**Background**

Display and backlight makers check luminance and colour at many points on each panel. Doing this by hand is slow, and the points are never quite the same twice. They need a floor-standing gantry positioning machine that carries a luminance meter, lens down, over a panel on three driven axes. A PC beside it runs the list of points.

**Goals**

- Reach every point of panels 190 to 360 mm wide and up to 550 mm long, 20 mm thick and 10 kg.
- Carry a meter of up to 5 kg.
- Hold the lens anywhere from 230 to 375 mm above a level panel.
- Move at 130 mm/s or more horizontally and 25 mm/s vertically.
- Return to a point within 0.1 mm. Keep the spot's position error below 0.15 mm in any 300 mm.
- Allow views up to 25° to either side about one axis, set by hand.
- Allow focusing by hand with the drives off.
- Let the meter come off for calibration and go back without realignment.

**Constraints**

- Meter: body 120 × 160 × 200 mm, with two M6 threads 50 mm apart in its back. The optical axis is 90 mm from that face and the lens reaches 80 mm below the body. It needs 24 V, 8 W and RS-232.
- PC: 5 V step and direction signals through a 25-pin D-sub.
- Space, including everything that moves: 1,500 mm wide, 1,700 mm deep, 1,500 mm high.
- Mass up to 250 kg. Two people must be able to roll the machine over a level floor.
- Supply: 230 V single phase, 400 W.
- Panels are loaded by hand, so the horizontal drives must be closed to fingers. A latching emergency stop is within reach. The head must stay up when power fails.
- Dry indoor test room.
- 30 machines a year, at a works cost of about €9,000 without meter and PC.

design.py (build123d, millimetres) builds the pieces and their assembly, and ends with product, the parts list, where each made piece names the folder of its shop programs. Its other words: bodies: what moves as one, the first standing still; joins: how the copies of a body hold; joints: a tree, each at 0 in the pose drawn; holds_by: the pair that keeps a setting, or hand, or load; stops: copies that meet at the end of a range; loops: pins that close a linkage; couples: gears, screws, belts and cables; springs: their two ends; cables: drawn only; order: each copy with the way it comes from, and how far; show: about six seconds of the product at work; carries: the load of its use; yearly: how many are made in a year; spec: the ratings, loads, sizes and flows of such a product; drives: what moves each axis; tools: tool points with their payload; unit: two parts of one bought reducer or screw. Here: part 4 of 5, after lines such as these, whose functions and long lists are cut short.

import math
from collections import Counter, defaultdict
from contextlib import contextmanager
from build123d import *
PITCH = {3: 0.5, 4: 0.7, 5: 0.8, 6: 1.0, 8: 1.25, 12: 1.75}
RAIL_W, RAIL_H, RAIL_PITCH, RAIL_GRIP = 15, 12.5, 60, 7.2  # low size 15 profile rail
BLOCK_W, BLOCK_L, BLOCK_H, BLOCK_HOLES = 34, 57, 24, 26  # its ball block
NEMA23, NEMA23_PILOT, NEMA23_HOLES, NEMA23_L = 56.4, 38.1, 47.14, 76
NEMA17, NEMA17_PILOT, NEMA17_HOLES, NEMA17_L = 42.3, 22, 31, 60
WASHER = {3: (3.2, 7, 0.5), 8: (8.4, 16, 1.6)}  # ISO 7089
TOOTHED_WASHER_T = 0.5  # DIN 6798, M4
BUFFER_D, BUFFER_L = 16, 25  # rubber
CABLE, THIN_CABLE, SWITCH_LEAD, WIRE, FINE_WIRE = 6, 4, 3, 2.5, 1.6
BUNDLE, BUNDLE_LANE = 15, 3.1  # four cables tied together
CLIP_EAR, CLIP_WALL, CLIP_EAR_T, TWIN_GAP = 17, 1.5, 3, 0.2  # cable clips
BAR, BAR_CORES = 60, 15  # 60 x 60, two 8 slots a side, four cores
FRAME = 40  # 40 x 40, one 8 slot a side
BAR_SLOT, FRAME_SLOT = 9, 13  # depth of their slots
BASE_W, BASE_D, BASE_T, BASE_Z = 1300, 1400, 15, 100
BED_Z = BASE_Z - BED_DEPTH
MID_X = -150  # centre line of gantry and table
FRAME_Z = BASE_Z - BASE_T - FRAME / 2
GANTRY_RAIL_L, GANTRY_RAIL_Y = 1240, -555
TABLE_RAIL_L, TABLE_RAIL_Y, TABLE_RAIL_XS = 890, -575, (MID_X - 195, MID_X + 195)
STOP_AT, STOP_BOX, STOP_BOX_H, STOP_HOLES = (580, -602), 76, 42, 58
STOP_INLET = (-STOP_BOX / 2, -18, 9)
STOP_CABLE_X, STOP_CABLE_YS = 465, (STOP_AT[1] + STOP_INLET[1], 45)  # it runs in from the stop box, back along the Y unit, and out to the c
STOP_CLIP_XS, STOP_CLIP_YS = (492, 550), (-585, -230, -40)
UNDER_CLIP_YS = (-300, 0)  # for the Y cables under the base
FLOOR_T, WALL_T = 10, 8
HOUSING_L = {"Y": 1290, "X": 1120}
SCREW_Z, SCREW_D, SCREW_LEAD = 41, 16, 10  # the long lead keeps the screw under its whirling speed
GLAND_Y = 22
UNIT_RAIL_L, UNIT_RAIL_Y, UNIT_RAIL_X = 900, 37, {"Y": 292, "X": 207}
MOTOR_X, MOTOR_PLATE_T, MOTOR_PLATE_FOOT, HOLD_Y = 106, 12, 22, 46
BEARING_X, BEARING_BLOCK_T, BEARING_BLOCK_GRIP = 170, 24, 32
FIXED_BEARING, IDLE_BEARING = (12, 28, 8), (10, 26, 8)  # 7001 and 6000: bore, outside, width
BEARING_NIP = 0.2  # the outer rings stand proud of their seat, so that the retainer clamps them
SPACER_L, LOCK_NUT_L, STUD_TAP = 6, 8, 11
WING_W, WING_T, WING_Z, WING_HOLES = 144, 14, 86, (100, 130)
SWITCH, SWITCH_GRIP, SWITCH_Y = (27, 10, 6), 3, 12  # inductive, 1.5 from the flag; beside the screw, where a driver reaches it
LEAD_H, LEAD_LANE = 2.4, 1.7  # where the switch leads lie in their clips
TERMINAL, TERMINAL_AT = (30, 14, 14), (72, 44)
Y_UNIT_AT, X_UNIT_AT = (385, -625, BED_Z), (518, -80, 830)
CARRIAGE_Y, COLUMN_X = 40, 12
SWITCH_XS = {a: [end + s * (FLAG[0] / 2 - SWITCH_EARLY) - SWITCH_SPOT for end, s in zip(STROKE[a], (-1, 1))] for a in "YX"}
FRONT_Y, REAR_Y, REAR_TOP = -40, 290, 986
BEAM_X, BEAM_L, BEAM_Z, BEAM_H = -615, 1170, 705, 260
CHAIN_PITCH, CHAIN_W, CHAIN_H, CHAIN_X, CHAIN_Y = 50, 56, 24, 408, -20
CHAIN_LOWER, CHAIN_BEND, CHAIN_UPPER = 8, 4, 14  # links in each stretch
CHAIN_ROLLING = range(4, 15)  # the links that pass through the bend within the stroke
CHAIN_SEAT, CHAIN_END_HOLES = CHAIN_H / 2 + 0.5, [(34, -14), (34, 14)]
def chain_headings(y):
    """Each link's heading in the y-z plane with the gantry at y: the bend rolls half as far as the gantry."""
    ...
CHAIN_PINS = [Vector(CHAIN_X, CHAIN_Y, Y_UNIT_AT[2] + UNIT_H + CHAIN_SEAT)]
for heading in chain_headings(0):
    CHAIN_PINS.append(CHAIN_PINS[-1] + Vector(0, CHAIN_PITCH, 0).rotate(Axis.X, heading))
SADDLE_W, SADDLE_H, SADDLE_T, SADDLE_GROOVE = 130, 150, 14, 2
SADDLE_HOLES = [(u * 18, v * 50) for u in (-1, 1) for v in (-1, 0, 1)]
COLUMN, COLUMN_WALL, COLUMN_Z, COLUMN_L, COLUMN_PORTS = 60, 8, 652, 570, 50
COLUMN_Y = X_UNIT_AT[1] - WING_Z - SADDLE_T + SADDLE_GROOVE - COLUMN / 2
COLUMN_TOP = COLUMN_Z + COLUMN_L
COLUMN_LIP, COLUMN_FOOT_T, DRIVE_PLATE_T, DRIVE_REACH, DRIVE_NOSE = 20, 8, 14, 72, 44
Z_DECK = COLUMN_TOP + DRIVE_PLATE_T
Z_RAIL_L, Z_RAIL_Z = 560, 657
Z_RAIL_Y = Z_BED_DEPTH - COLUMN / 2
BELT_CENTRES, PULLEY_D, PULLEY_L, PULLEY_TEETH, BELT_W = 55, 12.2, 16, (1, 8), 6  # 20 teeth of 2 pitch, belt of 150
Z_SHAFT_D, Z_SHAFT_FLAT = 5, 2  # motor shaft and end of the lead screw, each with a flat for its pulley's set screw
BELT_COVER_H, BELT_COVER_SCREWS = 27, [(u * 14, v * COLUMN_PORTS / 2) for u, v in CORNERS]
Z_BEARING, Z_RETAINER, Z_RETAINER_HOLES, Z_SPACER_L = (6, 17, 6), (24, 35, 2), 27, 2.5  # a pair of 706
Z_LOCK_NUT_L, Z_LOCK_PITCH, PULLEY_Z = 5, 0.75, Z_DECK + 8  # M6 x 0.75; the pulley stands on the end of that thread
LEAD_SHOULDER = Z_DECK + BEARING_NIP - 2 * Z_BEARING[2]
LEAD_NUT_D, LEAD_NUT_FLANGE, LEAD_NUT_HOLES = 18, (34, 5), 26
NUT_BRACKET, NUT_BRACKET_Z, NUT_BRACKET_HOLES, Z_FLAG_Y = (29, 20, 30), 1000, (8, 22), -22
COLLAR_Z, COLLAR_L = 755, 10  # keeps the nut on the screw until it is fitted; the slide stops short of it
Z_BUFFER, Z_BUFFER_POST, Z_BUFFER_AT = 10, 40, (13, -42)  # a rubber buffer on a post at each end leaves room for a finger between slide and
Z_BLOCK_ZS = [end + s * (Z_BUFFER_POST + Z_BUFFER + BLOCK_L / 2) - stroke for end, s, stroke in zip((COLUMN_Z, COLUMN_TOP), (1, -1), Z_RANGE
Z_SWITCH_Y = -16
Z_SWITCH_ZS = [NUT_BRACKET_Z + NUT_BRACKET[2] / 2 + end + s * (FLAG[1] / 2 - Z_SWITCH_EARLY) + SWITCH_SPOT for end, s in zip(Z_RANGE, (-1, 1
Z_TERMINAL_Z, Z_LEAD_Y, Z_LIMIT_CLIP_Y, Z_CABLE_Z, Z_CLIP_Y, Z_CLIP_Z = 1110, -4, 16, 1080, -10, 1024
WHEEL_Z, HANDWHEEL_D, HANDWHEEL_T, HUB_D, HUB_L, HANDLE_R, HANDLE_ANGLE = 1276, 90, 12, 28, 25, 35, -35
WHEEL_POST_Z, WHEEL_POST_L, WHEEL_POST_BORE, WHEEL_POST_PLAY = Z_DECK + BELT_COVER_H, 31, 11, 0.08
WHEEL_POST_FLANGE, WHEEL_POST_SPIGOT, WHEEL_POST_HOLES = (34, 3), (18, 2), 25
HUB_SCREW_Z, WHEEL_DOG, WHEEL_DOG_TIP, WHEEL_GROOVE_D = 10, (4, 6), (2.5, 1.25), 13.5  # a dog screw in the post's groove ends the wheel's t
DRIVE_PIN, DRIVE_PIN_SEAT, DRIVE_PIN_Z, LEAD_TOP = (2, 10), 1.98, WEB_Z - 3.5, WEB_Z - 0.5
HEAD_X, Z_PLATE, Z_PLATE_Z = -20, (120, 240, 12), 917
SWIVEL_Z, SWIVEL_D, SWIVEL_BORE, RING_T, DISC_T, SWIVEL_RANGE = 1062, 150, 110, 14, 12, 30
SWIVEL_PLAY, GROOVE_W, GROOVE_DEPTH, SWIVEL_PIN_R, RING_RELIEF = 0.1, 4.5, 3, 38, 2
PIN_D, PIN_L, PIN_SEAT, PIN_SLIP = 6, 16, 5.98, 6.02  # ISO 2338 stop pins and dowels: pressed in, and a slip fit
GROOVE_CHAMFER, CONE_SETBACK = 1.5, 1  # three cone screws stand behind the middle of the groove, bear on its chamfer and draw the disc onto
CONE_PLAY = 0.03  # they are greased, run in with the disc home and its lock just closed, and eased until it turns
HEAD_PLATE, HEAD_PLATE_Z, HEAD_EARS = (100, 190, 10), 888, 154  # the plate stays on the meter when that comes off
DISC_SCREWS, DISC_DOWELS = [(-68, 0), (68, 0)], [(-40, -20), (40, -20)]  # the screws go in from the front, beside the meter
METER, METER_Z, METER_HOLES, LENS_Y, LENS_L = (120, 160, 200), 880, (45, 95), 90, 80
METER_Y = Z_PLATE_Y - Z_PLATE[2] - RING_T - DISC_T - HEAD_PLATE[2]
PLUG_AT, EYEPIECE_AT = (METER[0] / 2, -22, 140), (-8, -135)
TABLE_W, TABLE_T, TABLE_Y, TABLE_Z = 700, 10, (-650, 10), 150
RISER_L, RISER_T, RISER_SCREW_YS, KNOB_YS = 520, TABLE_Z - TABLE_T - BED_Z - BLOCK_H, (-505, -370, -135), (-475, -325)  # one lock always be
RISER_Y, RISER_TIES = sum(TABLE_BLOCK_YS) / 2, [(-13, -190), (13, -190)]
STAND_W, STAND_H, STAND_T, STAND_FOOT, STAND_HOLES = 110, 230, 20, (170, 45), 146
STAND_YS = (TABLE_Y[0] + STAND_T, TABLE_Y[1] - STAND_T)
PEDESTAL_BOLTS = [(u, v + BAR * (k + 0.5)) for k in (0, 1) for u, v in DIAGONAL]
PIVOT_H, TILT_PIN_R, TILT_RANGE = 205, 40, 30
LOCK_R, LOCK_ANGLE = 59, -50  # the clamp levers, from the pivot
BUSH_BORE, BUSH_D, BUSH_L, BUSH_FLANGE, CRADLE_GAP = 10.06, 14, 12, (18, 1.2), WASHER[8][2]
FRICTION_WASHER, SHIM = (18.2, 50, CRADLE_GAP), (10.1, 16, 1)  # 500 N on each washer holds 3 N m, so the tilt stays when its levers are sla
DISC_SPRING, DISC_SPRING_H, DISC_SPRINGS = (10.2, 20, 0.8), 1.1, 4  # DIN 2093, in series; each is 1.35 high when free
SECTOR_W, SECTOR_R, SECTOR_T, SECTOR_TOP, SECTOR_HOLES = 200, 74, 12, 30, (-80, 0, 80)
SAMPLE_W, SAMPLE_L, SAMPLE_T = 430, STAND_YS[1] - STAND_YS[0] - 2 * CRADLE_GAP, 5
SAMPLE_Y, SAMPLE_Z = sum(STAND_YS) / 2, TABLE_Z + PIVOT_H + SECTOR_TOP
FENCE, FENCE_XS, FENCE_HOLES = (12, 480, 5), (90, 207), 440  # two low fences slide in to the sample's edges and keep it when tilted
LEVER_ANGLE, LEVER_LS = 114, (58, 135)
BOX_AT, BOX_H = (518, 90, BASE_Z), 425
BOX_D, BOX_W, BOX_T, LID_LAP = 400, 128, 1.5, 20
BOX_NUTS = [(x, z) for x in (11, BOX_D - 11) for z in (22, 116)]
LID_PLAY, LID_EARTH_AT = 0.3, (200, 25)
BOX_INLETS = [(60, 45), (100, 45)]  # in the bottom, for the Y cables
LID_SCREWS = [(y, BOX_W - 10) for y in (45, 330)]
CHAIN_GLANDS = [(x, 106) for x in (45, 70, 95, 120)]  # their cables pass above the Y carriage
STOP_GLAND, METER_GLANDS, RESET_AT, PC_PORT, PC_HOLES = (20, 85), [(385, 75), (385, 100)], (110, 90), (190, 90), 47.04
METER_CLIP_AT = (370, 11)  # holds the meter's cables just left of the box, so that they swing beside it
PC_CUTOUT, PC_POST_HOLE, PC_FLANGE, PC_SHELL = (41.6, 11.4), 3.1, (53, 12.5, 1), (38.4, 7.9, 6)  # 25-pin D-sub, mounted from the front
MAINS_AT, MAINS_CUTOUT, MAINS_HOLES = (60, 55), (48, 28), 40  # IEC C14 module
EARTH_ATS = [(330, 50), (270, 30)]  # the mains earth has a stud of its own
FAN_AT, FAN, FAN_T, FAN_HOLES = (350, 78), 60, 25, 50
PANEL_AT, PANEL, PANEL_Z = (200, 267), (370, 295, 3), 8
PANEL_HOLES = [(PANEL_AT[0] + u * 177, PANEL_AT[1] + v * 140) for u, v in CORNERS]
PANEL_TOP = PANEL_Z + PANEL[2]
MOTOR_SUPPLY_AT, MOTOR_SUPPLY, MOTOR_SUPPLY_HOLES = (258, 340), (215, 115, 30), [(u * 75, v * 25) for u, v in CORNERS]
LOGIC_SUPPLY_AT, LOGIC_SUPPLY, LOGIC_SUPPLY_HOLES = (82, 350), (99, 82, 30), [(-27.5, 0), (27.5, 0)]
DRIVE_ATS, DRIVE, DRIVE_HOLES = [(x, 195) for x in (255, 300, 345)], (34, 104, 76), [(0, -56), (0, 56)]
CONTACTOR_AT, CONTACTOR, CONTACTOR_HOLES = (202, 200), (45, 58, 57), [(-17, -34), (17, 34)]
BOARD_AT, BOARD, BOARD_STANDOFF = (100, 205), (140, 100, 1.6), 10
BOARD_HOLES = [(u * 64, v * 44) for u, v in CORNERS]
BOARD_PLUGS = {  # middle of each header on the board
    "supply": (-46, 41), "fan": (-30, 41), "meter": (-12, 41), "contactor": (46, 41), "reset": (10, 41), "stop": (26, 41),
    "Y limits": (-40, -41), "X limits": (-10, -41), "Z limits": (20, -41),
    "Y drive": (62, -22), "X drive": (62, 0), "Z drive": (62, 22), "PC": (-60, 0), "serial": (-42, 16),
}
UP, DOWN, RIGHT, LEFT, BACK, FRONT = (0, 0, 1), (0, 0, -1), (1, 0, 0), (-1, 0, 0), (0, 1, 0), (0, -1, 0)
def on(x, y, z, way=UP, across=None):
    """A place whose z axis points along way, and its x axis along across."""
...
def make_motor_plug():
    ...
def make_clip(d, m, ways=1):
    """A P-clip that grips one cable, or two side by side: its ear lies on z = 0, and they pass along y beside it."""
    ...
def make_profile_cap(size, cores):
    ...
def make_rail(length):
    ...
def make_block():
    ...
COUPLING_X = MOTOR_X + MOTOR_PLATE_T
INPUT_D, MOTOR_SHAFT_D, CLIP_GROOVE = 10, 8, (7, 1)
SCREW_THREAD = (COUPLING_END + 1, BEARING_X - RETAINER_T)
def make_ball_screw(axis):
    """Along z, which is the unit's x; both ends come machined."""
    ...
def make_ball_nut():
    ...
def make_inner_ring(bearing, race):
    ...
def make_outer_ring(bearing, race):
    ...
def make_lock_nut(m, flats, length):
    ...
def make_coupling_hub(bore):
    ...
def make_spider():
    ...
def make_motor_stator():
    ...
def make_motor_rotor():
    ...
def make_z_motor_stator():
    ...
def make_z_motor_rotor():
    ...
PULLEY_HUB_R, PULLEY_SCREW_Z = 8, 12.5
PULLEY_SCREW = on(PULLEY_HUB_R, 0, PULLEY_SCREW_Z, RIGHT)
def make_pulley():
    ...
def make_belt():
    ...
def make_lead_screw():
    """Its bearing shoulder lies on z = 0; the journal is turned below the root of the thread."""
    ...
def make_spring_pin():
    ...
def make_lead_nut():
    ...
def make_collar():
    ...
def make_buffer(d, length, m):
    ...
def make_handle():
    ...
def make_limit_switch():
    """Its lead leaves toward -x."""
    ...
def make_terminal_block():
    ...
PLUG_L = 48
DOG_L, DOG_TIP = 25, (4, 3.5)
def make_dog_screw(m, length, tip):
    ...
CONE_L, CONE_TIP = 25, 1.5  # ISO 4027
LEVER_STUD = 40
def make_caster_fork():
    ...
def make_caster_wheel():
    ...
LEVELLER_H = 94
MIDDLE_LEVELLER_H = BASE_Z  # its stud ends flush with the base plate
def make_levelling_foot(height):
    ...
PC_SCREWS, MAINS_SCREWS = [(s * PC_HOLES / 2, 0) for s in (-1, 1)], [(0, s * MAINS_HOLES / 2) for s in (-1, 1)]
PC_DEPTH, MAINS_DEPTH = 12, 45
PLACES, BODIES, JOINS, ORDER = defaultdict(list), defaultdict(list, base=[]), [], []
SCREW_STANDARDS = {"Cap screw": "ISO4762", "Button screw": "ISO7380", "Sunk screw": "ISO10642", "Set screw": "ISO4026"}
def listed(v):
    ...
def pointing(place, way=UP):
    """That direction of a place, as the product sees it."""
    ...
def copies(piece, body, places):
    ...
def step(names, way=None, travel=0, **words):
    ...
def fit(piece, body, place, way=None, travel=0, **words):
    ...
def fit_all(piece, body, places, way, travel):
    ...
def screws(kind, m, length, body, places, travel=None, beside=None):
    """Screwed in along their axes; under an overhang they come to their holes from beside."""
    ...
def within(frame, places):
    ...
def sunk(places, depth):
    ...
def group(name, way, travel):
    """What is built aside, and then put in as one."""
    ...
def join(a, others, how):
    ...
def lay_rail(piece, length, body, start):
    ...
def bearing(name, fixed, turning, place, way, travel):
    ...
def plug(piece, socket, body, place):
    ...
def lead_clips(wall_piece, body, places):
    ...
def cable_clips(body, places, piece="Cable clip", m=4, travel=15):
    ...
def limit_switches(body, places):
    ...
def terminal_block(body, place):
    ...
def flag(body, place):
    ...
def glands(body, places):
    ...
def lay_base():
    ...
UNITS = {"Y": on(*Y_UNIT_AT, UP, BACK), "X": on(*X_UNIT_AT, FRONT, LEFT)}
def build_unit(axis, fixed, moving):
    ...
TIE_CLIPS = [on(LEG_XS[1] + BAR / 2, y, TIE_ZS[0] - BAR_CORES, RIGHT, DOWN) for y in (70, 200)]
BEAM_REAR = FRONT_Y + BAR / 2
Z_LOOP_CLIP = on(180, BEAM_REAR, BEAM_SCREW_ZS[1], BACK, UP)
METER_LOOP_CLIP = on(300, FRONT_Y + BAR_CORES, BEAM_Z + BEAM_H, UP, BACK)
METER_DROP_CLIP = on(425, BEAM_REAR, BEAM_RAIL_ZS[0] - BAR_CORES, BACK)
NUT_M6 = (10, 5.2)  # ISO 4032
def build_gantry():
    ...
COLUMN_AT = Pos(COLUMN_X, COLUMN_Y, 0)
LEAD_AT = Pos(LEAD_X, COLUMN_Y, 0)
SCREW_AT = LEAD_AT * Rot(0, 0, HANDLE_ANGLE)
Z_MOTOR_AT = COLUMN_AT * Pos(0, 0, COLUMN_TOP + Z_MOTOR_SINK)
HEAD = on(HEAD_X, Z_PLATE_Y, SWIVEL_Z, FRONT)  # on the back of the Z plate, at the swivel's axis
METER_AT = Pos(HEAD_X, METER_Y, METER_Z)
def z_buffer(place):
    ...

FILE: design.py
def build_z_axis():
    saddle, half = on(COLUMN_X, X_UNIT_AT[1] - WING_Z, X_UNIT_AT[2], FRONT), COLUMN / 2
    with group("column", FRONT, 40):
        tube = fit("Column", "carriage", COLUMN_AT * Pos(0, 0, COLUMN_Z))
        fit("Saddle", "carriage", saddle, BACK, 20)
        screws("Cap screw", 5, 14, "carriage", within(saddle, spots(SADDLE_HOLES, SADDLE_T - SADDLE_GROOVE - SADDLE_COLUMN_GRIP, DOWN)))
        lay_rail("Z rail", Z_RAIL_L, "carriage", COLUMN_AT * on(0, Z_RAIL_Y, Z_RAIL_Z, FRONT, UP))
        fit_all("Block", "slide", [COLUMN_AT * on(0, Z_RAIL_Y, z, FRONT, UP) for z in Z_BLOCK_ZS], UP, 320)
        with group("column foot", DOWN, 60):
            fit("Column foot", "carriage", COLUMN_AT * Pos(0, 0, COLUMN_Z - COLUMN_FOOT_T))
            z_buffer(COLUMN_AT * Pos(*Z_BUFFER_AT, COLUMN_Z))
        screws("Cap screw", 4, 16, "carriage", within(COLUMN_AT, spots(square(COLUMN_PORTS), COLUMN_Z - COLUMN_FOOT_T, DOWN)))
        limit_switches("carriage", within(COLUMN_AT, Z_SWITCHES))
        glands("carriage", [COLUMN_AT * on(0, half, Z_CABLE_Z, BACK)])
        cable_clips("carriage", [COLUMN_AT * COLUMN_CLIP], "Meter clip")
        lead_clips(tube, "carriage", [COLUMN_AT * on(-half, Z_LEAD_Y, z, LEFT, UP) for z in (900, 1020)])
    screws("Cap screw", 6, 20, "carriage", within(saddle, spots(WING_SCREWS, SADDLE_GRIP)))
    with group("Z drive", UP, 540):
        nut, bracket = LEAD_AT * on(0, 0, NUT_BRACKET_Z, DOWN), LEAD_AT * Pos(0, 0, NUT_BRACKET_Z)
        shaft, _ = step(copies("Lead screw", "Z screw", [SCREW_AT * Pos(0, 0, LEAD_SHOULDER)]) + copies("Lead nut", "slide", [nut]))
        fit("Nut bracket", "slide", bracket, UP, 380)
        screws("Cap screw", 4, 12, "slide", within(nut, spots(LEAD_NUT_SCREWS, LEAD_NUT_FLANGE[1])))
        flag("slide", bracket * on(NUT_BRACKET[0] / 2, Z_FLAG_Y, NUT_BRACKET[2] / 2, RIGHT))
        collar, across = fit("Collar", "Z screw", SCREW_AT * Pos(0, 0, COLLAR_Z), DOWN, 70), pointing(SCREW_AT, LEFT)
        join(fit("Spring pin", "Z screw", SCREW_AT * on(0, 0, COLLAR_Z + COLLAR_L / 2, RIGHT), across, 25), [shaft, collar], "press")
        with group("Z drive plate", UP, 150):
            fit("Z drive plate", "carriage", COLUMN_AT * Pos(0, 0, COLUMN_TOP))
            stator, _ = step(copies("Z motor stator", "carriage", [Z_MOTOR_AT]) + copies("Z motor rotor", "Z motor", [Z_MOTOR_AT]), DOWN, 40)
            plug("Motor plug", stator, "carriage", Z_MOTOR_AT * Z_MOTOR_PLUG_AT)
            washers = within(COLUMN_AT, spots(square(NEMA17_HOLES), Z_DECK))
            fit_all("Washer M3", "carriage", washers, UP, 20)
            screws("Cap screw", 3, 12, "carriage", sunk(washers, -WASHER[3][2]))
            for k in (0, 1):
                bearing("Z bearing", "carriage", "Z screw", LEAD_AT * Pos(0, 0, LEAD_SHOULDER + k * Z_BEARING[2]), UP, 15)
            fit("Z retainer", "carriage", LEAD_AT * Pos(0, 0, Z_DECK + BEARING_NIP), UP, 10)
            screws("Button screw", 3, 8, "carriage", within(COLUMN_AT, spots(Z_RETAINER_SCREWS, Z_DECK + BEARING_NIP + Z_RETAINER[2])))
            z_buffer(COLUMN_AT * on(*Z_BUFFER_AT, COLUMN_TOP, DOWN))
        fit("Z spacer", "Z screw", LEAD_AT * Pos(0, 0, Z_DECK + BEARING_NIP), UP, 90)
        fit("Z lock nut", "Z screw", LEAD_AT * Pos(0, 0, Z_DECK + BEARING_NIP + Z_SPACER_L), UP, 90)
        for piece, body, pulley in (("Screw pulley", "Z screw", SCREW_AT * Pos(0, 0, PULLEY_Z)), ("Motor pulley", "Z motor", COLUMN_AT * on(0, 0, PULLEY_Z + sum(PULLEY_TEETH), DOWN))):
            fit(piece, body, pulley, UP, 90)
            screws("Set screw", 3, 5, body, sunk([pulley * PULLEY_SCREW], PULLEY_HUB_R - 5 - Z_SHAFT_FLAT))
        fit("Belt", "carriage", LEAD_AT * Pos(BELT_CENTRES / 2, 0, PULLEY_Z + (sum(PULLEY_TEETH) - BELT_W) / 2), in_place="threaded")  # it goes on with the second pulley
        join(shaft, fit("Drive pin", "Z screw", SCREW_AT * on(-DRIVE_PIN[1] / 2, 0, DRIVE_PIN_Z, RIGHT), across, 15), "press")
    screws("Cap screw", 4, 16, "carriage", within(COLUMN_AT, spots(square(COLUMN_PORTS), COLUMN_TOP + DRIVE_PLATE_GRIP)))
    terminal_block("carriage", COLUMN_AT * Z_TERMINAL)
    cable_clips("carriage", [COLUMN_AT * Z_LIMIT_CLIP])
    with group("belt cover", UP, 90):
        post = LEAD_AT * Pos(0, 0, WHEEL_POST_Z)
        fit("Belt cover", "carriage", COLUMN_AT * Pos(0, 0, Z_DECK))
        fit("Wheel post", "carriage", post, UP, 15)
        screws("Sunk screw", 3, 8, "carriage", within(post, spots(WHEEL_POST_SCREWS, WHEEL_POST_FLANGE[1])))
    screws("Cap screw", 4, 30, "carriage", within(COLUMN_AT, spots(BELT_COVER_SCREWS, Z_DECK + BELT_COVER_GRIP)))
    wheel = SCREW_AT * Pos(0, 0, WHEEL_Z)
    fit("Wheel spring", "carriage", post * Pos(0, 0, WHEEL_POST_L), UP, 20)
    fit("Handwheel", "handwheel", wheel, UP, 50)
    fit("Wheel screw", "handwheel", wheel * on(WHEEL_GROOVE_D / 2 + 0.1 + WHEEL_DOG[1], 0, HUB_SCREW_Z, RIGHT), pointing(wheel, RIGHT), 12)
    fit("Handle", "handwheel", wheel * Pos(HANDLE_R, 0, HUB_L + HANDWHEEL_T), UP, 15)


def build_head():
    t = Z_PLATE[2]
    plate = fit("Z plate", "slide", HEAD, FRONT, 20)
    screws("Cap screw", 4, 12, "slide", within(HEAD, spots(Z_BLOCK_SCREWS, Z_BLOCK_GRIP)))
    screws("Cap screw", 5, 16, "slide", within(HEAD, spots(Z_NUT_SCREWS, Z_NUT_GRIP)))
    join(plate, fit("Stop pin", "slide", HEAD * Pos(0, SWIVEL_PIN_R, 1), FRONT, 20), "press")
    seat = HEAD * Pos(0, 0, t)
    fit("Swivel ring", "slide", seat, FRONT, 20)
    screws("Cap screw", 5, 16, "slide", within(seat, spots(RING_SCREWS, RING_GRIP)))
    disc = seat * Pos(0, 0, RING_T)
    face = disc * Pos(0, 0, DISC_T)
    with group("swivel disc", FRONT, 30):
        join(fit("Swivel disc", "head", disc), fit_all("Dowel", "head", within(face, spots(DISC_DOWELS, -PIN_L / 2)), FRONT, PIN_L), "press")
    root = SWIVEL_D / 2 - SWIVEL_BORE / 2 + GROOVE_DEPTH
    apex = (SWIVEL_D - SWIVEL_BORE + SWIVEL_PLAY) / 2 + GROOVE_CHAMFER + GROOVE_W / 2 - CONE_SETBACK - CONE_PLAY
    for cone in within(seat, sunk(RING_CONES, apex - CONE_TIP / 2 - CONE_L)):
        fit("Cone screw", "slide", cone, pointing(cone), 30)
    fit("Swivel lock", "slide", seat * RING_LOCK * Pos(0, 0, DOG_L - root), RIGHT, 30)
    with group("meter", FRONT, 30):
        meter, *_ = step(copies("Meter", "head", [METER_AT]) + copies("Meter lens", "head", [METER_AT * on(0, -LENS_Y, 10 - LENS_L, DOWN)]))
        fit("Head plate", "head", face, BACK, 15)
        screws("Sunk screw", 6, 20, "head", within(face, spots(METER_SCREWS, 0, DOWN)))
    screws("Cap screw", 5, 20, "head", within(face, spots(DISC_SCREWS, HEAD_PLATE[2])))
    plug("Meter plug", meter, "head", METER_AT * on(*PLUG_AT, RIGHT, UP))


KNOB_L, FENCE_SCREW_L = 45, SAMPLE_T + FENCE[2]
FENCES = {"left fence": -1, "right fence": 1}


def build_table():
    risers = [Pos(x, 0, BED_Z + BLOCK_H) for x in TABLE_RAIL_XS]
    fit_all("Riser", "table", risers, UP, 20)
    screws("Cap screw", 4, 16, "table", [p for riser in risers for p in within(riser, spots(RISER_BLOCK_SCREWS, RISER_GRIP))], 40)
    table = Pos(MID_X, 0, TABLE_Z - TABLE_T)
    fit("Table plate", "table", table, UP, 20)
    screws("Sunk screw", 6, 25, "table", within(table, spots(TABLE_SCREWS, TABLE_T)))
    screws("Cap screw", 5, 20, "table", [Pos(TABLE_RAIL_XS[1] + x, y, TABLE_Z) for x, y in RISER_TIES])
    fit_all("Table lock", "table", [Pos(TABLE_RAIL_XS[1], y, BED_Z + RAIL_H + KNOB_L) for y in KNOB_YS], UP, 45)
    stands = [on(MID_X, STAND_YS[0], TABLE_Z, FRONT), on(MID_X, STAND_YS[1], TABLE_Z, BACK, LEFT)]
    with group("pedestal", UP, 40):
        fit("Pedestal bar", "table", on(MID_X, STAND_YS[0], TABLE_Z + BAR / 2, BACK))
        fit("Pedestal bar", "table", on(MID_X, STAND_YS[0], TABLE_Z + 1.5 * BAR, BACK), UP, 15)
        for side, stand, reach in zip(("Front", "Rear"), stands, LEVER_LS):
            out, inward, pivot, lock = pointing(stand), pointing(stand, DOWN), stand * Pos(0, PIVOT_H, 0), stand * LOCK
            with group(f"{side.lower()} stand", out, 30):
                post = fit("Stand", "table", stand)
                join(post, fit("Bush", "table", pivot, inward, 25), "press")
                join(post, fit("Stop pin", "table", pivot * Pos(0, -TILT_PIN_R, -7), inward, 20), "press")
                for piece, place in (("Friction washer", pivot), ("Washer M8", lock)):
                    join(post, fit(piece, "table", place * Pos(0, 0, -CRADLE_GAP), inward, 20), "glue")
                if side == "Rear":
                    plunger = [stand * PLUNGER * Pos(0, 0, STAND_T)]
                    step(copies("Plunger body", "table", plunger) + copies("Plunger pin", "plunger", plunger), out, STAND_T + 5)
            screws("Cap screw", 8, 30, "table", within(stand, spots(PEDESTAL_BOLTS, PEDESTAL_GRIP)))
            fit("Sector", "cradle", pivot * Pos(0, 0, -CRADLE_GAP - SECTOR_T), inward, 20)
            with group(f"{side.lower()} trunnion", out, 40):
                seat = STAND_T - TRUNNION_SINK[1]
                fit("Trunnion", "cradle", pivot * Pos(0, 0, -CRADLE_GAP))
                for k in reversed(range(DISC_SPRINGS)):
                    z = seat + SHIM[2] + k * DISC_SPRING_H
                    fit("Disc spring", "cradle", pivot * (on(0, 0, z) if k % 2 else on(0, 0, z + DISC_SPRING_H, DOWN)), inward, 40)
                fit("Shim", "table", pivot * Pos(0, 0, seat), inward, 40)
            fit("Clamp nut", "table", lock * Pos(0, 0, -CRADLE_GAP - SECTOR_T), inward, 20)
            fit("Washer M8", "table", lock * Pos(0, 0, STAND_T), out, 20)
            lever = Rot(0, 0, (LEVER_ANGLE if side == "Front" else 180 - LEVER_ANGLE) - LOCK_ANGLE)
            fit(f"{side} lever", "table", lock * Pos(0, 0, STAND_T + WASHER[8][2]) * lever, out, LEVER_STUD + 5)
    screws("Cap screw", 6, 55, "table", within(table, spots(STAND_SCREWS, TABLE_T + STAND_FOOT[1])))
    sample = Pos(MID_X, SAMPLE_Y, SAMPLE_Z)
    fit("Sample plate", "cradle", sample, UP, 20)
    screws("Sunk screw", 4, 12, "cradle", within(sample, spots(SAMPLE_SCREWS, SAMPLE_T)))
    for side, s in FENCES.items():
        fence = sample * Pos(s * FENCE_XS[1], 0, 0)
        fit("Fence", side, fence * Pos(0, 0, SAMPLE_T), UP, 20)
        fit_all("Fence screw", side, within(fence, spots(FENCE_SCREWS, 0, DOWN)), DOWN, FENCE_SCREW_L + 5)


BOX = on(*BOX_AT, RIGHT)
BOARD_Z = PANEL_Z + BOARD_STANDOFF
BOX_CLIP = BOX * on(0, *METER_CLIP_AT, LEFT, UP)

def build_control_box():
    def inside(name, u, v):
        return BOX * wall(name, u, v) * on(0, 0, -BOX_T, DOWN)

    def pressed(piece, sheet, places):
        join(sheet, fit_all(piece, "base", places, pointing(places[0]), 15), "press")

    def earth_point(sheet, place, headings):
        pressed("Earth stud", sheet, [place])
        for k, heading in enumerate(headings):
            fit("Earth lug", "base", place * Pos(0, 0, BOX_T + k) * Rot(0, 0, heading), pointing(place), 15)
        for piece, z in (("Toothed washer", 0), ("Nut M4", TOOTHED_WASHER_T)):
            fit(piece, "base", place * Pos(0, 0, BOX_T + len(headings) + z), pointing(place), 15)

    with group("control box", UP, 40):
        box = fit("Control box", "base", BOX)
        pressed("Clinch nut", box, sunk([inside("bottom", *at) for at in BOX_NUTS], BOX_T - TAB_TOP))
        for name in ("front", "rear"):
            pressed("Clinch nut", box, [inside(name, *at) for at in LID_SCREWS])
        pressed("Clinch nut", box, [inside("front", *METER_CLIP_AT)])
        pressed("Panel standoff", box, within(BOX, spots(PANEL_HOLES, 0)))
        for at, headings in zip(EARTH_ATS, ([0], [0, -90])):
            earth_point(box, BOX * Pos(*at, 0), headings)
        glands("base", [inside("bottom", *at) for at in BOX_INLETS])
        fit_all("Gland nut", "base", [BOX * wall("bottom", *at) for at in BOX_INLETS], DOWN, 10)
        for name, ats in (("side", CHAIN_GLANDS), ("front", [STOP_GLAND, *METER_GLANDS])):
            glands("base", [BOX * wall(name, *at) for at in ats])
            fit_all("Gland nut", "base", [inside(name, *at) for at in ats], pointing(inside(name, 0, 0)), 10)
        with group("back panel", RIGHT, 150):
            panel = fit("Back panel", "base", BOX * Pos(0, 0, PANEL_Z))
            pressed("Board standoff", panel, within(BOX, spots(shifted(BOARD_HOLES, BOARD_AT), PANEL_Z)))
            fit("Motor supply", "base", BOX * Pos(*MOTOR_SUPPLY_AT, PANEL_TOP), RIGHT, 15)
            fit("Logic supply", "base", BOX * Pos(*LOGIC_SUPPLY_AT, PANEL_TOP), RIGHT, 15)
            for m, points in SUPPLY_SCREWS.items():
                screws("Button screw", m, 6, "base", within(BOX, spots(points, PANEL_Z, DOWN)))
            pressed("Clinch nut", panel, within(BOX, spots(GEAR_SCREWS, PANEL_Z, DOWN)))
            fit_all("Stepper drive", "base", within(BOX, spots(DRIVE_ATS, PANEL_TOP)), RIGHT, 15)
            fit("Contactor", "base", BOX * Pos(*CONTACTOR_AT, PANEL_TOP), RIGHT, 15)
            screws("Cap screw", 4, 8, "base", within(BOX, spots(GEAR_SCREWS, PANEL_TOP + 3)))
            fit("Interface board", "base", BOX * Pos(*BOARD_AT, BOARD_Z), RIGHT, 15)
            screws("Button screw", 3, 6, "base", within(BOX, spots(shifted(BOARD_HOLES, BOARD_AT), BOARD_Z + BOARD[2])))
        screws("Cap screw", 4, 8, "base", within(BOX, spots(PANEL_HOLES, PANEL_TOP)))
        port, inlet = BOX * wall("front", *PC_PORT), BOX * wall("rear", *MAINS_AT)
        fit("PC socket", "base", port, FRONT, PC_DEPTH + 5)
        fit_all("Jack post", "base", within(port, spots(PC_SCREWS, PC_FLANGE[2])), FRONT, 15)
        fit_all("Jack nut", "base", within(port, spots(PC_SCREWS, -BOX_T, DOWN)), BACK, 15)
        fit("Mains inlet", "base", inlet * Pos(0, 0, -BOX_T), FRONT, 12)
        screws("Button screw", 3, 6, "base", within(inlet, spots(MAINS_SCREWS, 0)))
        cable_clips("base", [BOX_CLIP], "Meter clip")
        reset = BOX * wall("front", *RESET_AT)
        fit("Reset button", "base", reset, FRONT, 40)
        fit("Button nut", "base", inside("front", *RESET_AT), BACK, 35)
        fan = BOX * wall("rear", *FAN_AT)
        step(copies("Fan frame", "base", sunk([fan], BOX_T)) + copies("Fan rotor", "base", sunk([fan], BOX_T)), path=[[0, -20, 0], [90, 0, 0]])
        screws("Button screw", 4, 10, "base", within(fan, spots(square(FAN_HOLES), 0)))
    bonds = spots(BOX_SCREWS, BASE_Z - BASE_T, DOWN)
    fit_all("Toothed washer", "base", bonds, DOWN, 50)
    screws("Cap screw", 4, 22, "base", sunk(bonds, -TOOTHED_WASHER_T), 60)
    with group("lid", RIGHT, 30):
        lid = BOX * on(BOX_D / 2, BOX_H / 2, LID_Z, DOWN)
        earth_point(fit("Control box lid", "base", lid), lid * Pos(*LID_STUD, 0), [0])
    for name in ("front", "rear"):
        screws("Button screw", 4, 6, "base", sunk([BOX * wall(name, *at) for at in LID_SCREWS], -BOX_T - LID_PLAY))
    station = Pos(*STOP_AT, BASE_Z)
    step(copies("Stop box", "base", [station]) + copies("Stop button", "base", sunk([station], -STOP_BOX_H)), UP, 20)
    screws("Cap screw", 4, 45, "base", within(station, spots(square(STOP_HOLES), STOP_BOX_H - 6)))
    glands("base", [station * on(*STOP_INLET, LEFT)])
    cable_clips("base", spots(STOP_CLIP_SCREWS, BASE_Z) + [on(x, y, BASE_Z, UP, FRONT) for x, y in STOP_CROSS_CLIP_SCREWS], travel=100)


CHAIN_LINKS = [on(*a, RIGHT, tuple(b - a)) for a, b in zip(CHAIN_PINS, CHAIN_PINS[1:])]


def link_body(k):
    return "base" if k < CHAIN_ROLLING[0] else f"chain link {k + 1}" if k in CHAIN_ROLLING else "gantry"


def lay_chain():
    # The chain comes with its links snapped together and is laid in as one; those that never reach the bend stay with base or gantry
    for piece, body, s, end in (("Chain fixed end", "base", -1, CHAIN_LINKS[0]), ("Chain moving end", "gantry", 1, CHAIN_LINKS[-1] * Pos(CHAIN_PITCH, 0, 0))):
        fit(piece, body, end, UP, 20)
        screws("Button screw", 4, 8, body, [end * on(s * u, -s * (CHAIN_SEAT - 3), v, (0, s, 0)) for u, v in CHAIN_END_HOLES])
    for k, link in enumerate(CHAIN_LINKS):
        name = fit("Chain link", link_body(k), link, in_place="threaded")
        if k and link_body(k) == link_body(k - 1):
            join(f"Chain link-{k}", name, "linked")


lay_base()
build_unit("Y", "base", "gantry")
build_gantry()
build_unit("X", "gantry", "carriage")
build_z_axis()
build_head()
build_table()
build_control_box()
lay_chain()


def placed(name, piece):
    return [place * piece for place in PLACES[name]]


# ================================================================ cables
PALE, DARK = "light grey rubber", "black rubber"


def run(body, d, corners, frame=Location()):
    """Way points along straight stretches between the corners, which are rounded to 3.4 diameters."""
    points = [(frame * Pos(*c)).position for c in corners]
    ways = [(b - a).normalized() for a, b in zip(points, points[1:])]
    stations = [(points[0], ways[0])]
    for corner, before, after in zip(points[1:], ways, ways[1:]):
        reach = 3.4 * d * math.tan(math.radians(before.get_angle(after)) / 2)
        stations += [(corner - before * reach, before), (corner + after * reach, after)]
    stations.append((points[-1], ways[-1]))
    kept = [s for k, s in enumerate(stations) if k == 0 or (s[0] - stations[k - 1][0]).dot(s[1]) > 0.5]
    return [[body, listed(p), listed(w)] for p, w in kept]


def hanging(body, *stations):
    """Way points of a stretch that hangs free, each a point and a direction."""
    # Nothing holds the cable at these points: its slack pays out as the axes move
    return [[body, list(p), listed(Vector(w).normalized())] for p, w in stations]


def cable(d, finish, *stretches):
    return {"d": d, "finish": finish, "through": [point for stretch in stretches for point in stretch]}


def in_clip(clip, d, lane=0):
    """Where a cable of that diameter lies in a clip; a twin clip has the lanes -1 and 1."""
    return (clip * Pos(lane * (d + TWIN_GAP) / 2 - CLIP_EAR, 0, d / 2 + CLIP_WALL)).position


def in_box(point):
    return tuple((BOX * Pos(*point)).position)


def over(start, end, level):
    """In the box: up from start to that level, across, and down on to end."""
    return [start, (*start[:2], level), (*end[:2], level), end]


def board_plug(name, pin=0):
    return (BOARD_AT[0] + BOARD_PLUGS[name][0] + pin, BOARD_AT[1] + BOARD_PLUGS[name][1], BOARD_Z + BOARD[2])


def drive_terminal(axis, y):
    x, middle = DRIVE_ATS["YXZ".index(axis)]
    return (x, middle + y, PANEL_TOP + DRIVE[2])


def supply_terminal(at, size, x):
    return (at[0] + x, at[1] + 8 - size[1] / 2, PANEL_TOP + size[2])


def contactor_terminal(x, y):
    return (CONTACTOR_AT[0] + x, CONTACTOR_AT[1] + y, PANEL_TOP + CONTACTOR[2])


def landing(axis, kind):
    """Where a cable of that axis ends in the box, and the level at which it crosses."""
    return (drive_terminal(axis, -40), 114) if kind == "motor" else (board_plug(f"{axis} limits"), 66)


def out_of_unit(axis, kind):
    """From the motor or the terminal block to just inside the gland, in the product's frame."""
    x, y, z = TERMINAL_AT[0] - TERMINAL[0] / 2, TERMINAL_AT[1], FLOOR_T + 8
    corners = {"motor": [(MOTOR_X - NEMA23_L - MOTOR_PLUG[2] + MOTOR_SOCKET, -GLAND_Y, SCREW_Z)], "limits": [(x, y, z), (x - 9, y, z), (x - 27, y - 8, SCREW_Z - 10), (12, GLAND_Y, SCREW_Z)]}[kind]
    return [tuple((UNITS[axis] * Pos(*c)).position) for c in corners]


def switch_leads(axis, body):
    z, block = FLOOR_T + LEAD_H, TERMINAL_AT[0] + TERMINAL[0] / 2
    leads = []
    for x, lane in zip(SWITCH_XS[axis], (LEAD_LANE, -LEAD_LANE)):
        x -= SWITCH[0] / 2
        start = [(x, SWITCH_Y - 3, z), (x - 5, SWITCH_Y - 3, z), (x - 22, lane, z)]
        notch = LEAD_NOTCH_Y + lane
        rest = [(BEARING_X - 10, lane, z), (COUPLING_X + 8, notch, z), (MOTOR_X - 3, notch, z), (block - 1, TERMINAL_AT[1] - 3 + lane, z)]
        leads.append(cable(SWITCH_LEAD, DARK, run(body, SWITCH_LEAD, start + rest, UNITS[axis])))
    return leads


def y_cable(kind, hole, inlet):
    end, level = landing("Y", kind)
    x, z = inlet
    clipped, (first, last) = BASE_Z - BASE_T - CABLE / 2 - CLIP_WALL, UNDER_CLIP_YS
    along = [(hole[0], y, z) for y, z in ((first - 160, FRAME_Z), (first - 60, clipped), (last + 30, clipped), (last + 90, FRAME_Z))]
    under = [(*hole, Y_UNIT_AT[2] + SCREW_Z), (*hole, FRAME_Z), *along, (hole[0], BOX_AT[1] + x, FRAME_Z), (BOX_AT[0] + z, BOX_AT[1] + x, FRAME_Z)]
    inner = [(x, 60, z), (end[0], 110, level), (*end[:2], level), end]
    return cable(CABLE, PALE, run("base", CABLE, out_of_unit("Y", kind) + under + [in_box(p) for p in inner]))


def through_chain(axis, kind, lane, gland, first):
    """From the corners first, on the gantry, down the right leg, through the chain and into the box."""
    dx, dy, dz = (BUNDLE_LANE * s for s in lane)
    tie = in_clip(TIE_CLIPS[0], BUNDLE)
    rear, top, low = REAR_Y + BAR / 2 + 55, CHAIN_PINS[-1], CHAIN_PINS[0]
    leg = [(tie.X, BEAM_REAR + 11, tie.Z), (tie.X, rear, tie.Z), (tie.X - 35, rear, top.Z), (top.X, rear, top.Z), (top.X, top.Y + 10, top.Z)]
    leg = [(x + dx, y + dy, z + dz) for x, y, z in leg]
    down = (*leg[0][:2], first[-1][2])
    links = [[link_body(k), listed((link * Pos(CHAIN_PITCH / 2, dz, dx)).position), pointing(link, LEFT)] for k, link in enumerate(CHAIN_LINKS)]
    links = [links[k] for k in range(CHAIN_ROLLING[-1] + 1, CHAIN_ROLLING[0] - 2, -1)]
    end, level = landing(axis, kind)
    entry = in_box((*gland, 0))
    floor = [(low.X + dx, low.Y, low.Z - dz), (low.X + dx, low.Y + 45, low.Z - dz), (low.X + dx, entry[1], entry[2])]
    return run("gantry", CABLE, [*first, down, *leg]) + links + run("base", CABLE, floor + [in_box(p) for p in over((*gland, 0), end, level)[1:]])


def x_cable(kind, lane, gland):
    inner = out_of_unit("X", kind)
    _, y, z = inner[-1]
    around = [(610, y, z), (610, y + 25, z - 55), (585, BEAM_REAR + 11 + BUNDLE_LANE * lane[1], 765 + BUNDLE_LANE * lane[2])]
    return cable(CABLE, PALE, through_chain("X", kind, lane, gland, inner + around))


def z_cable(kind, lane, gland):
    """From the column's gland or clip, through a loop of slack behind the beam, to the twin clip there."""
    rear = COLUMN_Y + COLUMN / 2
    if kind == "motor":
        x, y, z = (Z_MOTOR_AT * Z_MOTOR_PLUG_AT * Pos(0, 0, MOTOR_PLUG[2] - MOTOR_SOCKET)).position
        start = [(x, y, z), (x, y, Z_CABLE_Z), (x, rear + 40, Z_CABLE_Z)]
    else:
        x, _, z = in_clip(COLUMN_AT * Z_LIMIT_CLIP, CABLE)
        start = [(x, COLUMN_Y + Z_SWITCH_Y + TERMINAL[1] / 2, z), (x, rear + 40, z)]
    clip = in_clip(Z_LOOP_CLIP, CABLE, lane[2])
    loop = hanging("gantry", ((x, 50, 960), (0, 0.2, -1)), ((x - 65, 50, 770), LEFT), ((x - 130, 40, 835), UP))
    return cable(CABLE, DARK, run("carriage", CABLE, start), loop, through_chain("Z", kind, lane, gland, [(clip.X + u, clip.Y, clip.Z) for u in (-30, 20)]))


def z_switch_leads():
    """The lower switch's lead passes beside the upper switch."""
    x, y, end = COLUMN_X - COLUMN / 2 - LEAD_H, COLUMN_Y + Z_SWITCH_Y, Z_TERMINAL_Z - TERMINAL[0] / 2
    lane, (lower, upper) = COLUMN_Y + Z_LEAD_Y, (z + SWITCH[0] / 2 for z in Z_SWITCH_ZS)
    ways = [(x, y, lower), (x, y, lower + 7), (x, lane, lower + 37), (x, lane, upper), (x, y + 4, end - 4), (x, y + 4, end)], [(x, y, upper), (x, y, end)]
    return [cable(SWITCH_LEAD, DARK, run("carriage", SWITCH_LEAD, corners)) for corners in ways]


def meter_cable(start, lane, gland, end):
    """From the column's clip over the beam, through a loop of slack behind it, and from its right end to the clip on the box."""
    d, apart = THIN_CABLE, 3 * lane
    column, top, drop, box = in_clip(COLUMN_AT * COLUMN_CLIP, d, lane), in_clip(METER_LOOP_CLIP, d, lane), in_clip(METER_DROP_CLIP, d, -lane), in_clip(BOX_CLIP, d, lane)
    loop = hanging("gantry", ((120 + apart, -5, 985), (0.2, 1, -0.6)), ((110 + apart, 28 + apart, 790), DOWN), ((160, 28 + apart, 740), RIGHT), ((205 + apart, 28 + apart, 790), UP),
                   ((205 + apart, 15 + apart, 975), (0, -0.5, 1)), ((225, apart - 35, 988), (1, -0.4, -0.3)))
    beam = [(top.X - 20, top.Y, top.Z), (top.X + 20, top.Y, top.Z), (drop.X, top.Y, top.Z + 8), (drop.X, drop.Y + 8, top.Z + 8), (drop.X, drop.Y + 8, 900), (drop.X, drop.Y, 800), (drop.X, drop.Y, BEAM_Z - 10)]
    entry = in_box((0, *gland))
    # The swag is 500 long; the gantry draws 440 of it, and both its ends lie left of the box.
    swag = hanging("base", ((468 - apart, 15, 520), (0.8, 0.1, -1)), ((550 + apart, 25, 380), (0, 1, -0.3)))
    inner = [(-22, *gland), (end[0], *gland), (*end[:2], gland[1]), end]
    bow = [["base", [entry[0] - 35, 40 - apart, entry[2] + 22], list(RIGHT)]]
    return cable(d, PALE if lane > 0 else DARK, start, run("carriage", d, [tuple(column + Vector(0, y, 0)) for y in (-12, 30)]), loop, run("gantry", d, beam), swag,
                 run("base", d, [tuple(box + Vector(0, 0, z)) for z in (-25, 8)]), bow, run("base", d, inner, BOX))


def meter_cables():
    """Each hangs in a loop between the meter and the column."""
    plug = (METER_AT * Pos(*PLUG_AT)).position + Vector(PLUG_L, 0, 0)
    data = hanging("head", (listed(plug), RIGHT), (listed(plug + Vector(35, -10, -45)), DOWN))
    data += hanging("carriage", ((150, METER_Y - 20, 860), RIGHT), ((176, METER_Y - 12, 895), UP), ((120, METER_Y + 5, 1028), (-1, 0.1, 1)))
    power = hanging("head", ((HEAD_X + 40, METER_Y - 20, METER_Z), DOWN), ((125, METER_Y - 10, 797), RIGHT))
    power += hanging("carriage", ((182, METER_Y - 10, 885), UP), ((120, METER_Y + 5, 1020), (-1, 0.1, 1)))
    return [meter_cable(data, -1, METER_GLANDS[1], board_plug("serial")), meter_cable(power, 1, METER_GLANDS[0], board_plug("meter"))]


def stop_cable():
    (front, rear), z = STOP_CABLE_YS, BASE_Z + STOP_INLET[2]
    low, entry, end = BASE_Z + CABLE / 2 + CLIP_WALL, in_box((0, *STOP_GLAND)), board_plug("stop")
    outside = [(STOP_AT[0] - 15, front, z), (STOP_CLIP_XS[0] + 25, front, z), (STOP_CLIP_XS[0] + 9, front, low), (STOP_CABLE_X, front, low), (STOP_CABLE_X, rear, low),
               (STOP_CLIP_XS[1] + 12, rear, low), (entry[0], rear, entry[2])]
    return cable(CABLE, PALE, run("base", CABLE, outside + [in_box(p) for p in ((end[0], *STOP_GLAND), (*end[:2], STOP_GLAND[1]), end)]))


def box_wiring():
    def lead(d, finish, corners):
        return cable(d, finish, run("base", d, corners, BOX))

    def motor_supply(x):
        return supply_terminal(MOTOR_SUPPLY_AT, MOTOR_SUPPLY, x)

    def logic_supply(x):
        return supply_terminal(LOGIC_SUPPLY_AT, LOGIC_SUPPLY, x)

    def from_wall(start, reach, end, level):
        return [start, (start[0] + reach, *start[1:]), (*end[:2], level), end]

    inlet, (main, bond) = (BOX_D - BOX_T - MAINS_DEPTH, *MAINS_AT), EARTH_ATS
    lug, to_lid, to_supplies = (main[0] - 16, main[1], BOX_T + 2), (bond[0] - 16, bond[1], BOX_T + 2), (bond[0], bond[1] + 16, BOX_T + 3)
    lid = (LID_EARTH_AT[0] - 16, LID_EARTH_AT[1], LID_Z - BOX_T - 2)
    slack = [(to_lid[0] - 15, *to_lid[1:]), (to_lid[0] - 15, bond[1], 40), (125, bond[1], 40), (125, *lid[1:])]  # lets the lid be set down beside the box
    live = motor_supply(-30)
    leads = [
        lead(CABLE, DARK, [inlet, (live[0], inlet[1], inlet[2]), (live[0], 130, 121), (*live[:2], 121), live]),
        lead(WIRE, "green rubber", [(inlet[0], inlet[1] - 10, inlet[2]), (lug[0] - 25, lug[1], inlet[2]), (lug[0] - 25, *lug[1:]), lug]),
        lead(WIRE, "green rubber", [to_lid, *slack, lid]),
        lead(WIRE, "green rubber", [to_supplies, *over((bond[0], bond[1] + 32, to_supplies[2]), motor_supply(-20), 94)]),
        lead(WIRE, "green rubber", over(motor_supply(-20), logic_supply(-20), 54)),
        lead(CABLE, DARK, over(live, logic_supply(-30), 70)),
        lead(WIRE, "red rubber", over(motor_supply(10), contactor_terminal(-15, 20), 84)),
        lead(WIRE, "red rubber", over(contactor_terminal(-15, -20), contactor_terminal(-5, 20), 78)),
        lead(THIN_CABLE, "red rubber", over(logic_supply(20), board_plug("supply"), 62)),
        lead(THIN_CABLE, "blue rubber", over(board_plug("contactor"), contactor_terminal(15, 20), 88)),
        lead(CABLE, PALE, [(PC_DEPTH, BOARD_AT[1], PC_PORT[1]), (*board_plug("PC")[:2], PC_PORT[1]), board_plug("PC")]),
    ]
    for side, colour in ((-1.25, "red rubber"), (1.25, DARK)):
        leads.append(lead(FINE_WIRE, colour, from_wall((BOX_D - BOX_T - FAN_T, FAN_AT[0] - 25, FAN_AT[1] - 15 + side), -30, board_plug("fan", side), 63 + side)))
        leads.append(lead(FINE_WIRE, "blue rubber", from_wall((30, RESET_AT[0] + 3 * side, RESET_AT[1]), 30, board_plug("reset", side), 80)))
    for k, axis in enumerate("YXZ"):
        leads.append(lead(WIRE, "red rubber", over(contactor_terminal(-5, -20), drive_terminal(axis, 30), 98)))
        leads.append(lead(WIRE, DARK, over(motor_supply(30), drive_terminal(axis, 40), 104)))
        leads.append(lead(THIN_CABLE, PALE, over(board_plug(f"{axis} drive"), drive_terminal(axis, 10 * k - 10), 104 + 5 * k)))
    return leads


def all_cables():
    return [
        *switch_leads("Y", "base"), *switch_leads("X", "gantry"), *z_switch_leads(),
        y_cable("motor", Y_CABLE_HOLES[0], BOX_INLETS[0]), y_cable("limits", Y_CABLE_HOLES[1], BOX_INLETS[1]),
        x_cable("motor", (1, 1, 1), CHAIN_GLANDS[0]), x_cable("limits", (1, -1, -1), CHAIN_GLANDS[1]),
        z_cable("motor", (-1, 1, -1), CHAIN_GLANDS[2]), z_cable("limits", (-1, -1, 1), CHAIN_GLANDS[3]),
        *meter_cables(), stop_cable(), *box_wiring(),
    ]


# ================================================================ the chain's hinges and the measuring run
def chain_bends(y):
    headings = chain_headings(y)
    return {k: headings[k - 1] - headings[k] for k in CHAIN_ROLLING}


def chain_joints():
    return [{"name": f"chain {k + 1}", "type": "hinge", "on": link_body(k - 1), "moves": link_body(k), "at": listed(CHAIN_PINS[k]), "axis": LEFT, "limp": True,
             "range": [-drawn - (0.5 if k == CHAIN_ROLLING[0] else 3), 180 / CHAIN_BEND + 3 - drawn]} for k, drawn in chain_bends(0).items()]


def measuring_run(points):
    """Moves from point to point (X, Y, Z, seconds)."""
    moves, here, free = [], Vector(), (CHAIN_ROLLING[0], CHAIN_ROLLING[len(CHAIN_ROLLING) // 2])
    for *there, seconds in points:
        count = max(round(abs(there[1] - here.Y) / (CHAIN_PITCH / 2)), 1)
        for n in range(1, count + 1):
            x, y, z = listed(here + (Vector(there) - here) * (n / count))
            chain = {f"chain {k + 1}": bend - chain_bends(0)[k] for k, bend in chain_bends(y).items() if k not in free}
            moves.append({"move": {"X": x, "Y": y, "Z": z, **chain}, "seconds": seconds / count, "steady": count > 1})
        here = Vector(there)
    return moves


# ================================================================ piece list
BLACK, BRIGHT, STEEL = "#232428 anodised", "aluminium", "steel"


def made(finish, *names, material="aluminium 6061-T6", **words):
    return {name: {"folder": name.lower().replace(" ", "_"), "material": material, "finish": finish, **words} for name in names}


def bought(name, material, finish, grams, *threads):
    return {"bought": name, "material": material, "finish": finish, "grams": grams, **({"threads": list(threads)} if threads else {})}


def thread(d, place, depth, male=False, pitch=None):
    """A thread that runs from a place down its z axis."""
    return {"male": male, "d": d, "pitch": pitch or PITCH[d], "from": listed(place.position), "to": listed((place * Pos(0, 0, -depth)).position)}


def tapped(d, places, depth):
    return [thread(d, place, depth) for place in places]


def stud(d, length, pitch=None):
    return thread(d, Location(), length, True, pitch)


def rail(length):
    return bought(f"profile rail EGR15U x {length}, black chrome", "bearing steel 100Cr6", "blackened steel", round(1.25 * length))


def slot_nut(slot, grams):
    return bought(f"slot nut M6 with sprung ball, slot 8, {slot} deep", "mild steel S235", "zinc steel", grams, thread(6, Pos(0, 0, -SLOT_NUT_SUNK), slot - SLOT_BALL[1] - SLOT_NUT_SUNK))


def ball_screw(axis):
    name = f"ball screw SFU{SCREW_D}{SCREW_LEAD:02d} C7 x {HOUSING_L[axis] - 130}, ends machined, with its nut"
    journal = thread(FIXED_BEARING[0], Pos(0, 0, SCREW_THREAD[1]), SCREW_THREAD[1] - SCREW_THREAD[0], True, 1)
    return {f"{axis} ball screw": bought(name, "bearing steel 100Cr6", STEEL, round(1.35 * (HOUSING_L[axis] - 130)), journal), f"{axis} ball nut": bought(name, "case-hardening steel 16MnCr5", STEEL, 210)}


def unit(name, **parts):
    """The parts of one bought unit, each as (material, finish, grams, threads...)."""
    return {part.replace("_", " "): bought(name, *facts) for part, facts in parts.items()}


def standard_screws():
    kinds = [name.rpartition(" ") for name in PLACES]
    return {f"{kind} {size}": {"bought": f"{SCREW_STANDARDS[kind]} {size}"} | ({"finish": "stainless steel"} if kind != "Cap screw" else {}) for kind, _, size in kinds if kind in SCREW_STANDARDS}


def screw_joint(axis, body):
    """Right-hand screws: the axis points against the way that the nut goes."""
    way = {"Y": FRONT, "X": LEFT}[axis]
    return {"name": f"{axis} screw", "type": "hinge", "on": body, "moves": f"{axis} screw", "at": listed((UNITS[axis] * Pos(BEARING_X, 0, SCREW_Z)).position), "axis": way}


def copy_on(piece, body, k=0):
    return [name for name in BODIES[body] if name.rpartition("-")[0] == piece][k]


if __name__ == "__main__":
    assembly = Compound(children=[
        *placed("Base plate", make_base_plate()),  # Base plate
        *placed("Frame runner", make_frame_runner()),  # Frame runner
        *placed("Frame nut", make_slot_nut(FRAME_SLOT)),  # Frame nut
        *placed("Slot nut", make_slot_nut(BAR_SLOT)),  # Slot nut
        *placed("Frame cross member", make_frame_cross_member()),  # Frame cross member
        *placed("Frame cap", make_profile_cap(FRAME, [(0, 0)])),  # Frame cap
        *placed("Cable bush", make_cable_bush()),  # Cable bush
        *placed("Caster pad", make_caster_pad()),  # Caster pad
        *placed("Caster fork", make_caster_fork()),  # Caster fork
        *placed("Caster wheel", make_caster_wheel()),  # Caster wheel
        *placed("Nut M12", make_nut(12, 18, 10.8)),  # Nut M12
        *placed("Levelling foot", make_levelling_foot(LEVELLER_H)),  # Levelling foot
        *placed("Middle foot", make_levelling_foot(MIDDLE_LEVELLER_H)),  # Middle foot
        *placed("Cable clip", make_clip(CABLE, 4)),  # Cable clip
        *placed("Rear bar", make_rear_bar()),  # Rear bar
        *placed("Gantry rail", make_rail(GANTRY_RAIL_L)),  # Gantry rail
        *placed("Block", make_block()),  # Block
        *placed("Table rail", make_rail(TABLE_RAIL_L)),  # Table rail
        *placed("Rail stop", make_rail_stop()),  # Rail stop
        *placed("Buffer", make_buffer(BUFFER_D, BUFFER_L, 5)),  # Buffer
        *placed("Base grommet", make_base_grommet()),  # Base grommet
        *placed("Y housing", make_y_housing()),  # Y housing
        *placed("Unit rail", make_rail(UNIT_RAIL_L)),  # Unit rail
        *placed("Limit switch", make_limit_switch()),  # Limit switch
        *placed("Lead clip", make_lead_clip()),  # Lead clip
        *placed("Y ball screw", make_ball_screw("Y")),  # Y ball screw
        *placed("Y ball nut", make_ball_nut()),  # Y ball nut
        *placed("Carriage", make_carriage()),  # Carriage
        *placed("Dowel", make_pin()),  # Dowel
        *placed("Flag", make_flag()),  # Flag
        *placed("Glide", make_glide()),  # Glide
        *placed("Idle bearing outer ring", make_outer_ring(IDLE_BEARING, 15.1)),  # Idle bearing outer ring
        *placed("Idle bearing inner ring", make_inner_ring(IDLE_BEARING, 15.1)),  # Idle bearing inner ring
        *placed("E-clip", make_e_clip()),  # E-clip
        *placed("Bearing block", make_bearing_block()),  # Bearing block
        *placed("Fixed bearing outer ring", make_outer_ring(FIXED_BEARING, 17.1)),  # Fixed bearing outer ring
        *placed("Fixed bearing inner ring", make_inner_ring(FIXED_BEARING, 17.1)),  # Fixed bearing inner ring
        *placed("Bearing retainer", make_bearing_retainer()),  # Bearing retainer
        *placed("Buffer post", make_buffer_post()),  # Buffer post
        *placed("Bearing spacer", make_bearing_spacer()),  # Bearing spacer
        *placed("Lock nut", make_lock_nut(FIXED_BEARING[0], 19, LOCK_NUT_L)),  # Lock nut
        *placed("Screw hub", make_coupling_hub(INPUT_D)),  # Screw hub
        *placed("Spider", make_spider()),  # Spider
        *placed("Motor plate", make_motor_plate()),  # Motor plate
        *placed("Motor stator", make_motor_stator()),  # Motor stator
        *placed("Motor rotor", make_motor_rotor()),  # Motor rotor
        *placed("Motor hub", make_coupling_hub(MOTOR_SHAFT_D)),  # Motor hub
        *placed("Motor plug", make_motor_plug()),  # Motor plug
        *placed("Terminal block", make_terminal_block()),  # Terminal block
        *placed("End block", make_end_block()),  # End block
        *placed("End cap", make_end_cap()),  # End cap
        *placed("Cable gland", make_gland()),  # Cable gland
        *placed("Y cover", make_y_cover()),  # Y cover
        *placed("Clinch nut", make_clinch_nut()),  # Clinch nut

        *placed("Front upright", make_front_upright()),  # Front upright
        *placed("Tie", make_tie()),  # Tie
        *placed("Rear upright", make_rear_upright()),  # Rear upright
        *placed("Profile cap", make_profile_cap(BAR, square(2 * BAR_CORES))),  # Profile cap
        *placed("Foot", make_foot()),  # Foot
        *placed("Brace", make_brace()),  # Brace
        *placed("Brace connector", make_brace_connector()),  # Brace connector
        *placed("Thrust rod", make_thrust_rod()),  # Thrust rod
        *placed("Nut M6", make_nut(6, *NUT_M6)),  # Nut M6
        *placed("Drive link", make_drive_link()),  # Drive link
        *placed("Lower beam rail", make_lower_beam_rail()),  # Lower beam rail
        *placed("Upper beam rail", make_upper_beam_rail()),  # Upper beam rail
        *placed("Washer screw", make_washer_screw(8, 25)),  # Washer screw
        *placed("Beam end plate", make_beam_end_plate()),  # Beam end plate
        *placed("Beam plate", make_beam_plate()),  # Beam plate
        *placed("Chain bracket", make_chain_bracket()),  # Chain bracket
        *placed("Bundle clip", make_clip(BUNDLE, 6)),  # Bundle clip
        *placed("Twin clip", make_clip(CABLE, 6, 2)),  # Twin clip
        *placed("Beam clip", make_clip(THIN_CABLE, 6, 2)),  # Beam clip
        *placed("Meter clip", make_clip(THIN_CABLE, 4, 2)),  # Meter clip
        *placed("X housing", make_x_housing()),  # X housing
        *placed("X ball screw", make_ball_screw("X")),  # X ball screw
        *placed("X ball nut", make_ball_nut()),  # X ball nut
        *placed("X cover", make_x_cover()),  # X cover
        *placed("Column", make_column()),  # Column
        *placed("Saddle", make_saddle()),  # Saddle
        *placed("Z rail", make_rail(Z_RAIL_L)),  # Z rail
        *placed("Column foot", make_column_foot()),  # Column foot
        *placed("Lead screw", make_lead_screw()),  # Lead screw
        *placed("Lead nut", make_lead_nut()),  # Lead nut
        *placed("Nut bracket", make_nut_bracket()),  # Nut bracket
        *placed("Collar", make_collar()),  # Collar
        *placed("Spring pin", make_spring_pin()),  # Spring pin
        *placed("Z drive plate", make_z_drive_plate()),  # Z drive plate
        *placed("Z motor stator", make_z_motor_stator()),  # Z motor stator
        *placed("Z motor rotor", make_z_motor_rotor()),  # Z motor rotor
        *placed("Washer M3", ring(*WASHER[3])),  # Washer M3
        *placed("Z bearing outer ring", make_outer_ring(Z_BEARING, 10.6)),  # Z bearing outer ring
        *placed("Z bearing inner ring", make_inner_ring(Z_BEARING, 10.6)),  # Z bearing inner ring
        *placed("Z retainer", make_z_retainer()),  # Z retainer
        *placed("Hex spacer", make_hex_spacer()),  # Hex spacer
        *placed("Z buffer", make_buffer(Z_BUFFER, Z_BUFFER, 4)),  # Z buffer
        *placed("Z spacer", make_z_spacer()),  # Z spacer
        *placed("Z lock nut", make_lock_nut(Z_BEARING[0], 12, Z_LOCK_NUT_L)),  # Z lock nut
        *placed("Screw pulley", make_pulley()),  # Screw pulley
        *placed("Motor pulley", make_pulley()),  # Motor pulley
        *placed("Belt", make_belt()),  # Belt
        *placed("Belt cover", make_belt_cover()),  # Belt cover
        *placed("Drive pin", make_pin(*DRIVE_PIN)),  # Drive pin
        *placed("Wheel post", make_wheel_post()),  # Wheel post
        *placed("Wheel spring", make_wheel_spring()),  # Wheel spring
        *placed("Handwheel", make_handwheel()),  # Handwheel
        *placed("Wheel screw", make_dog_screw(*WHEEL_DOG, WHEEL_DOG_TIP)),  # Wheel screw
        *placed("Handle", make_handle()),  # Handle
        *placed("Z plate", make_z_plate()),  # Z plate
        *placed("Stop pin", make_pin()),  # Stop pin
        *placed("Swivel ring", make_swivel_ring()),  # Swivel ring
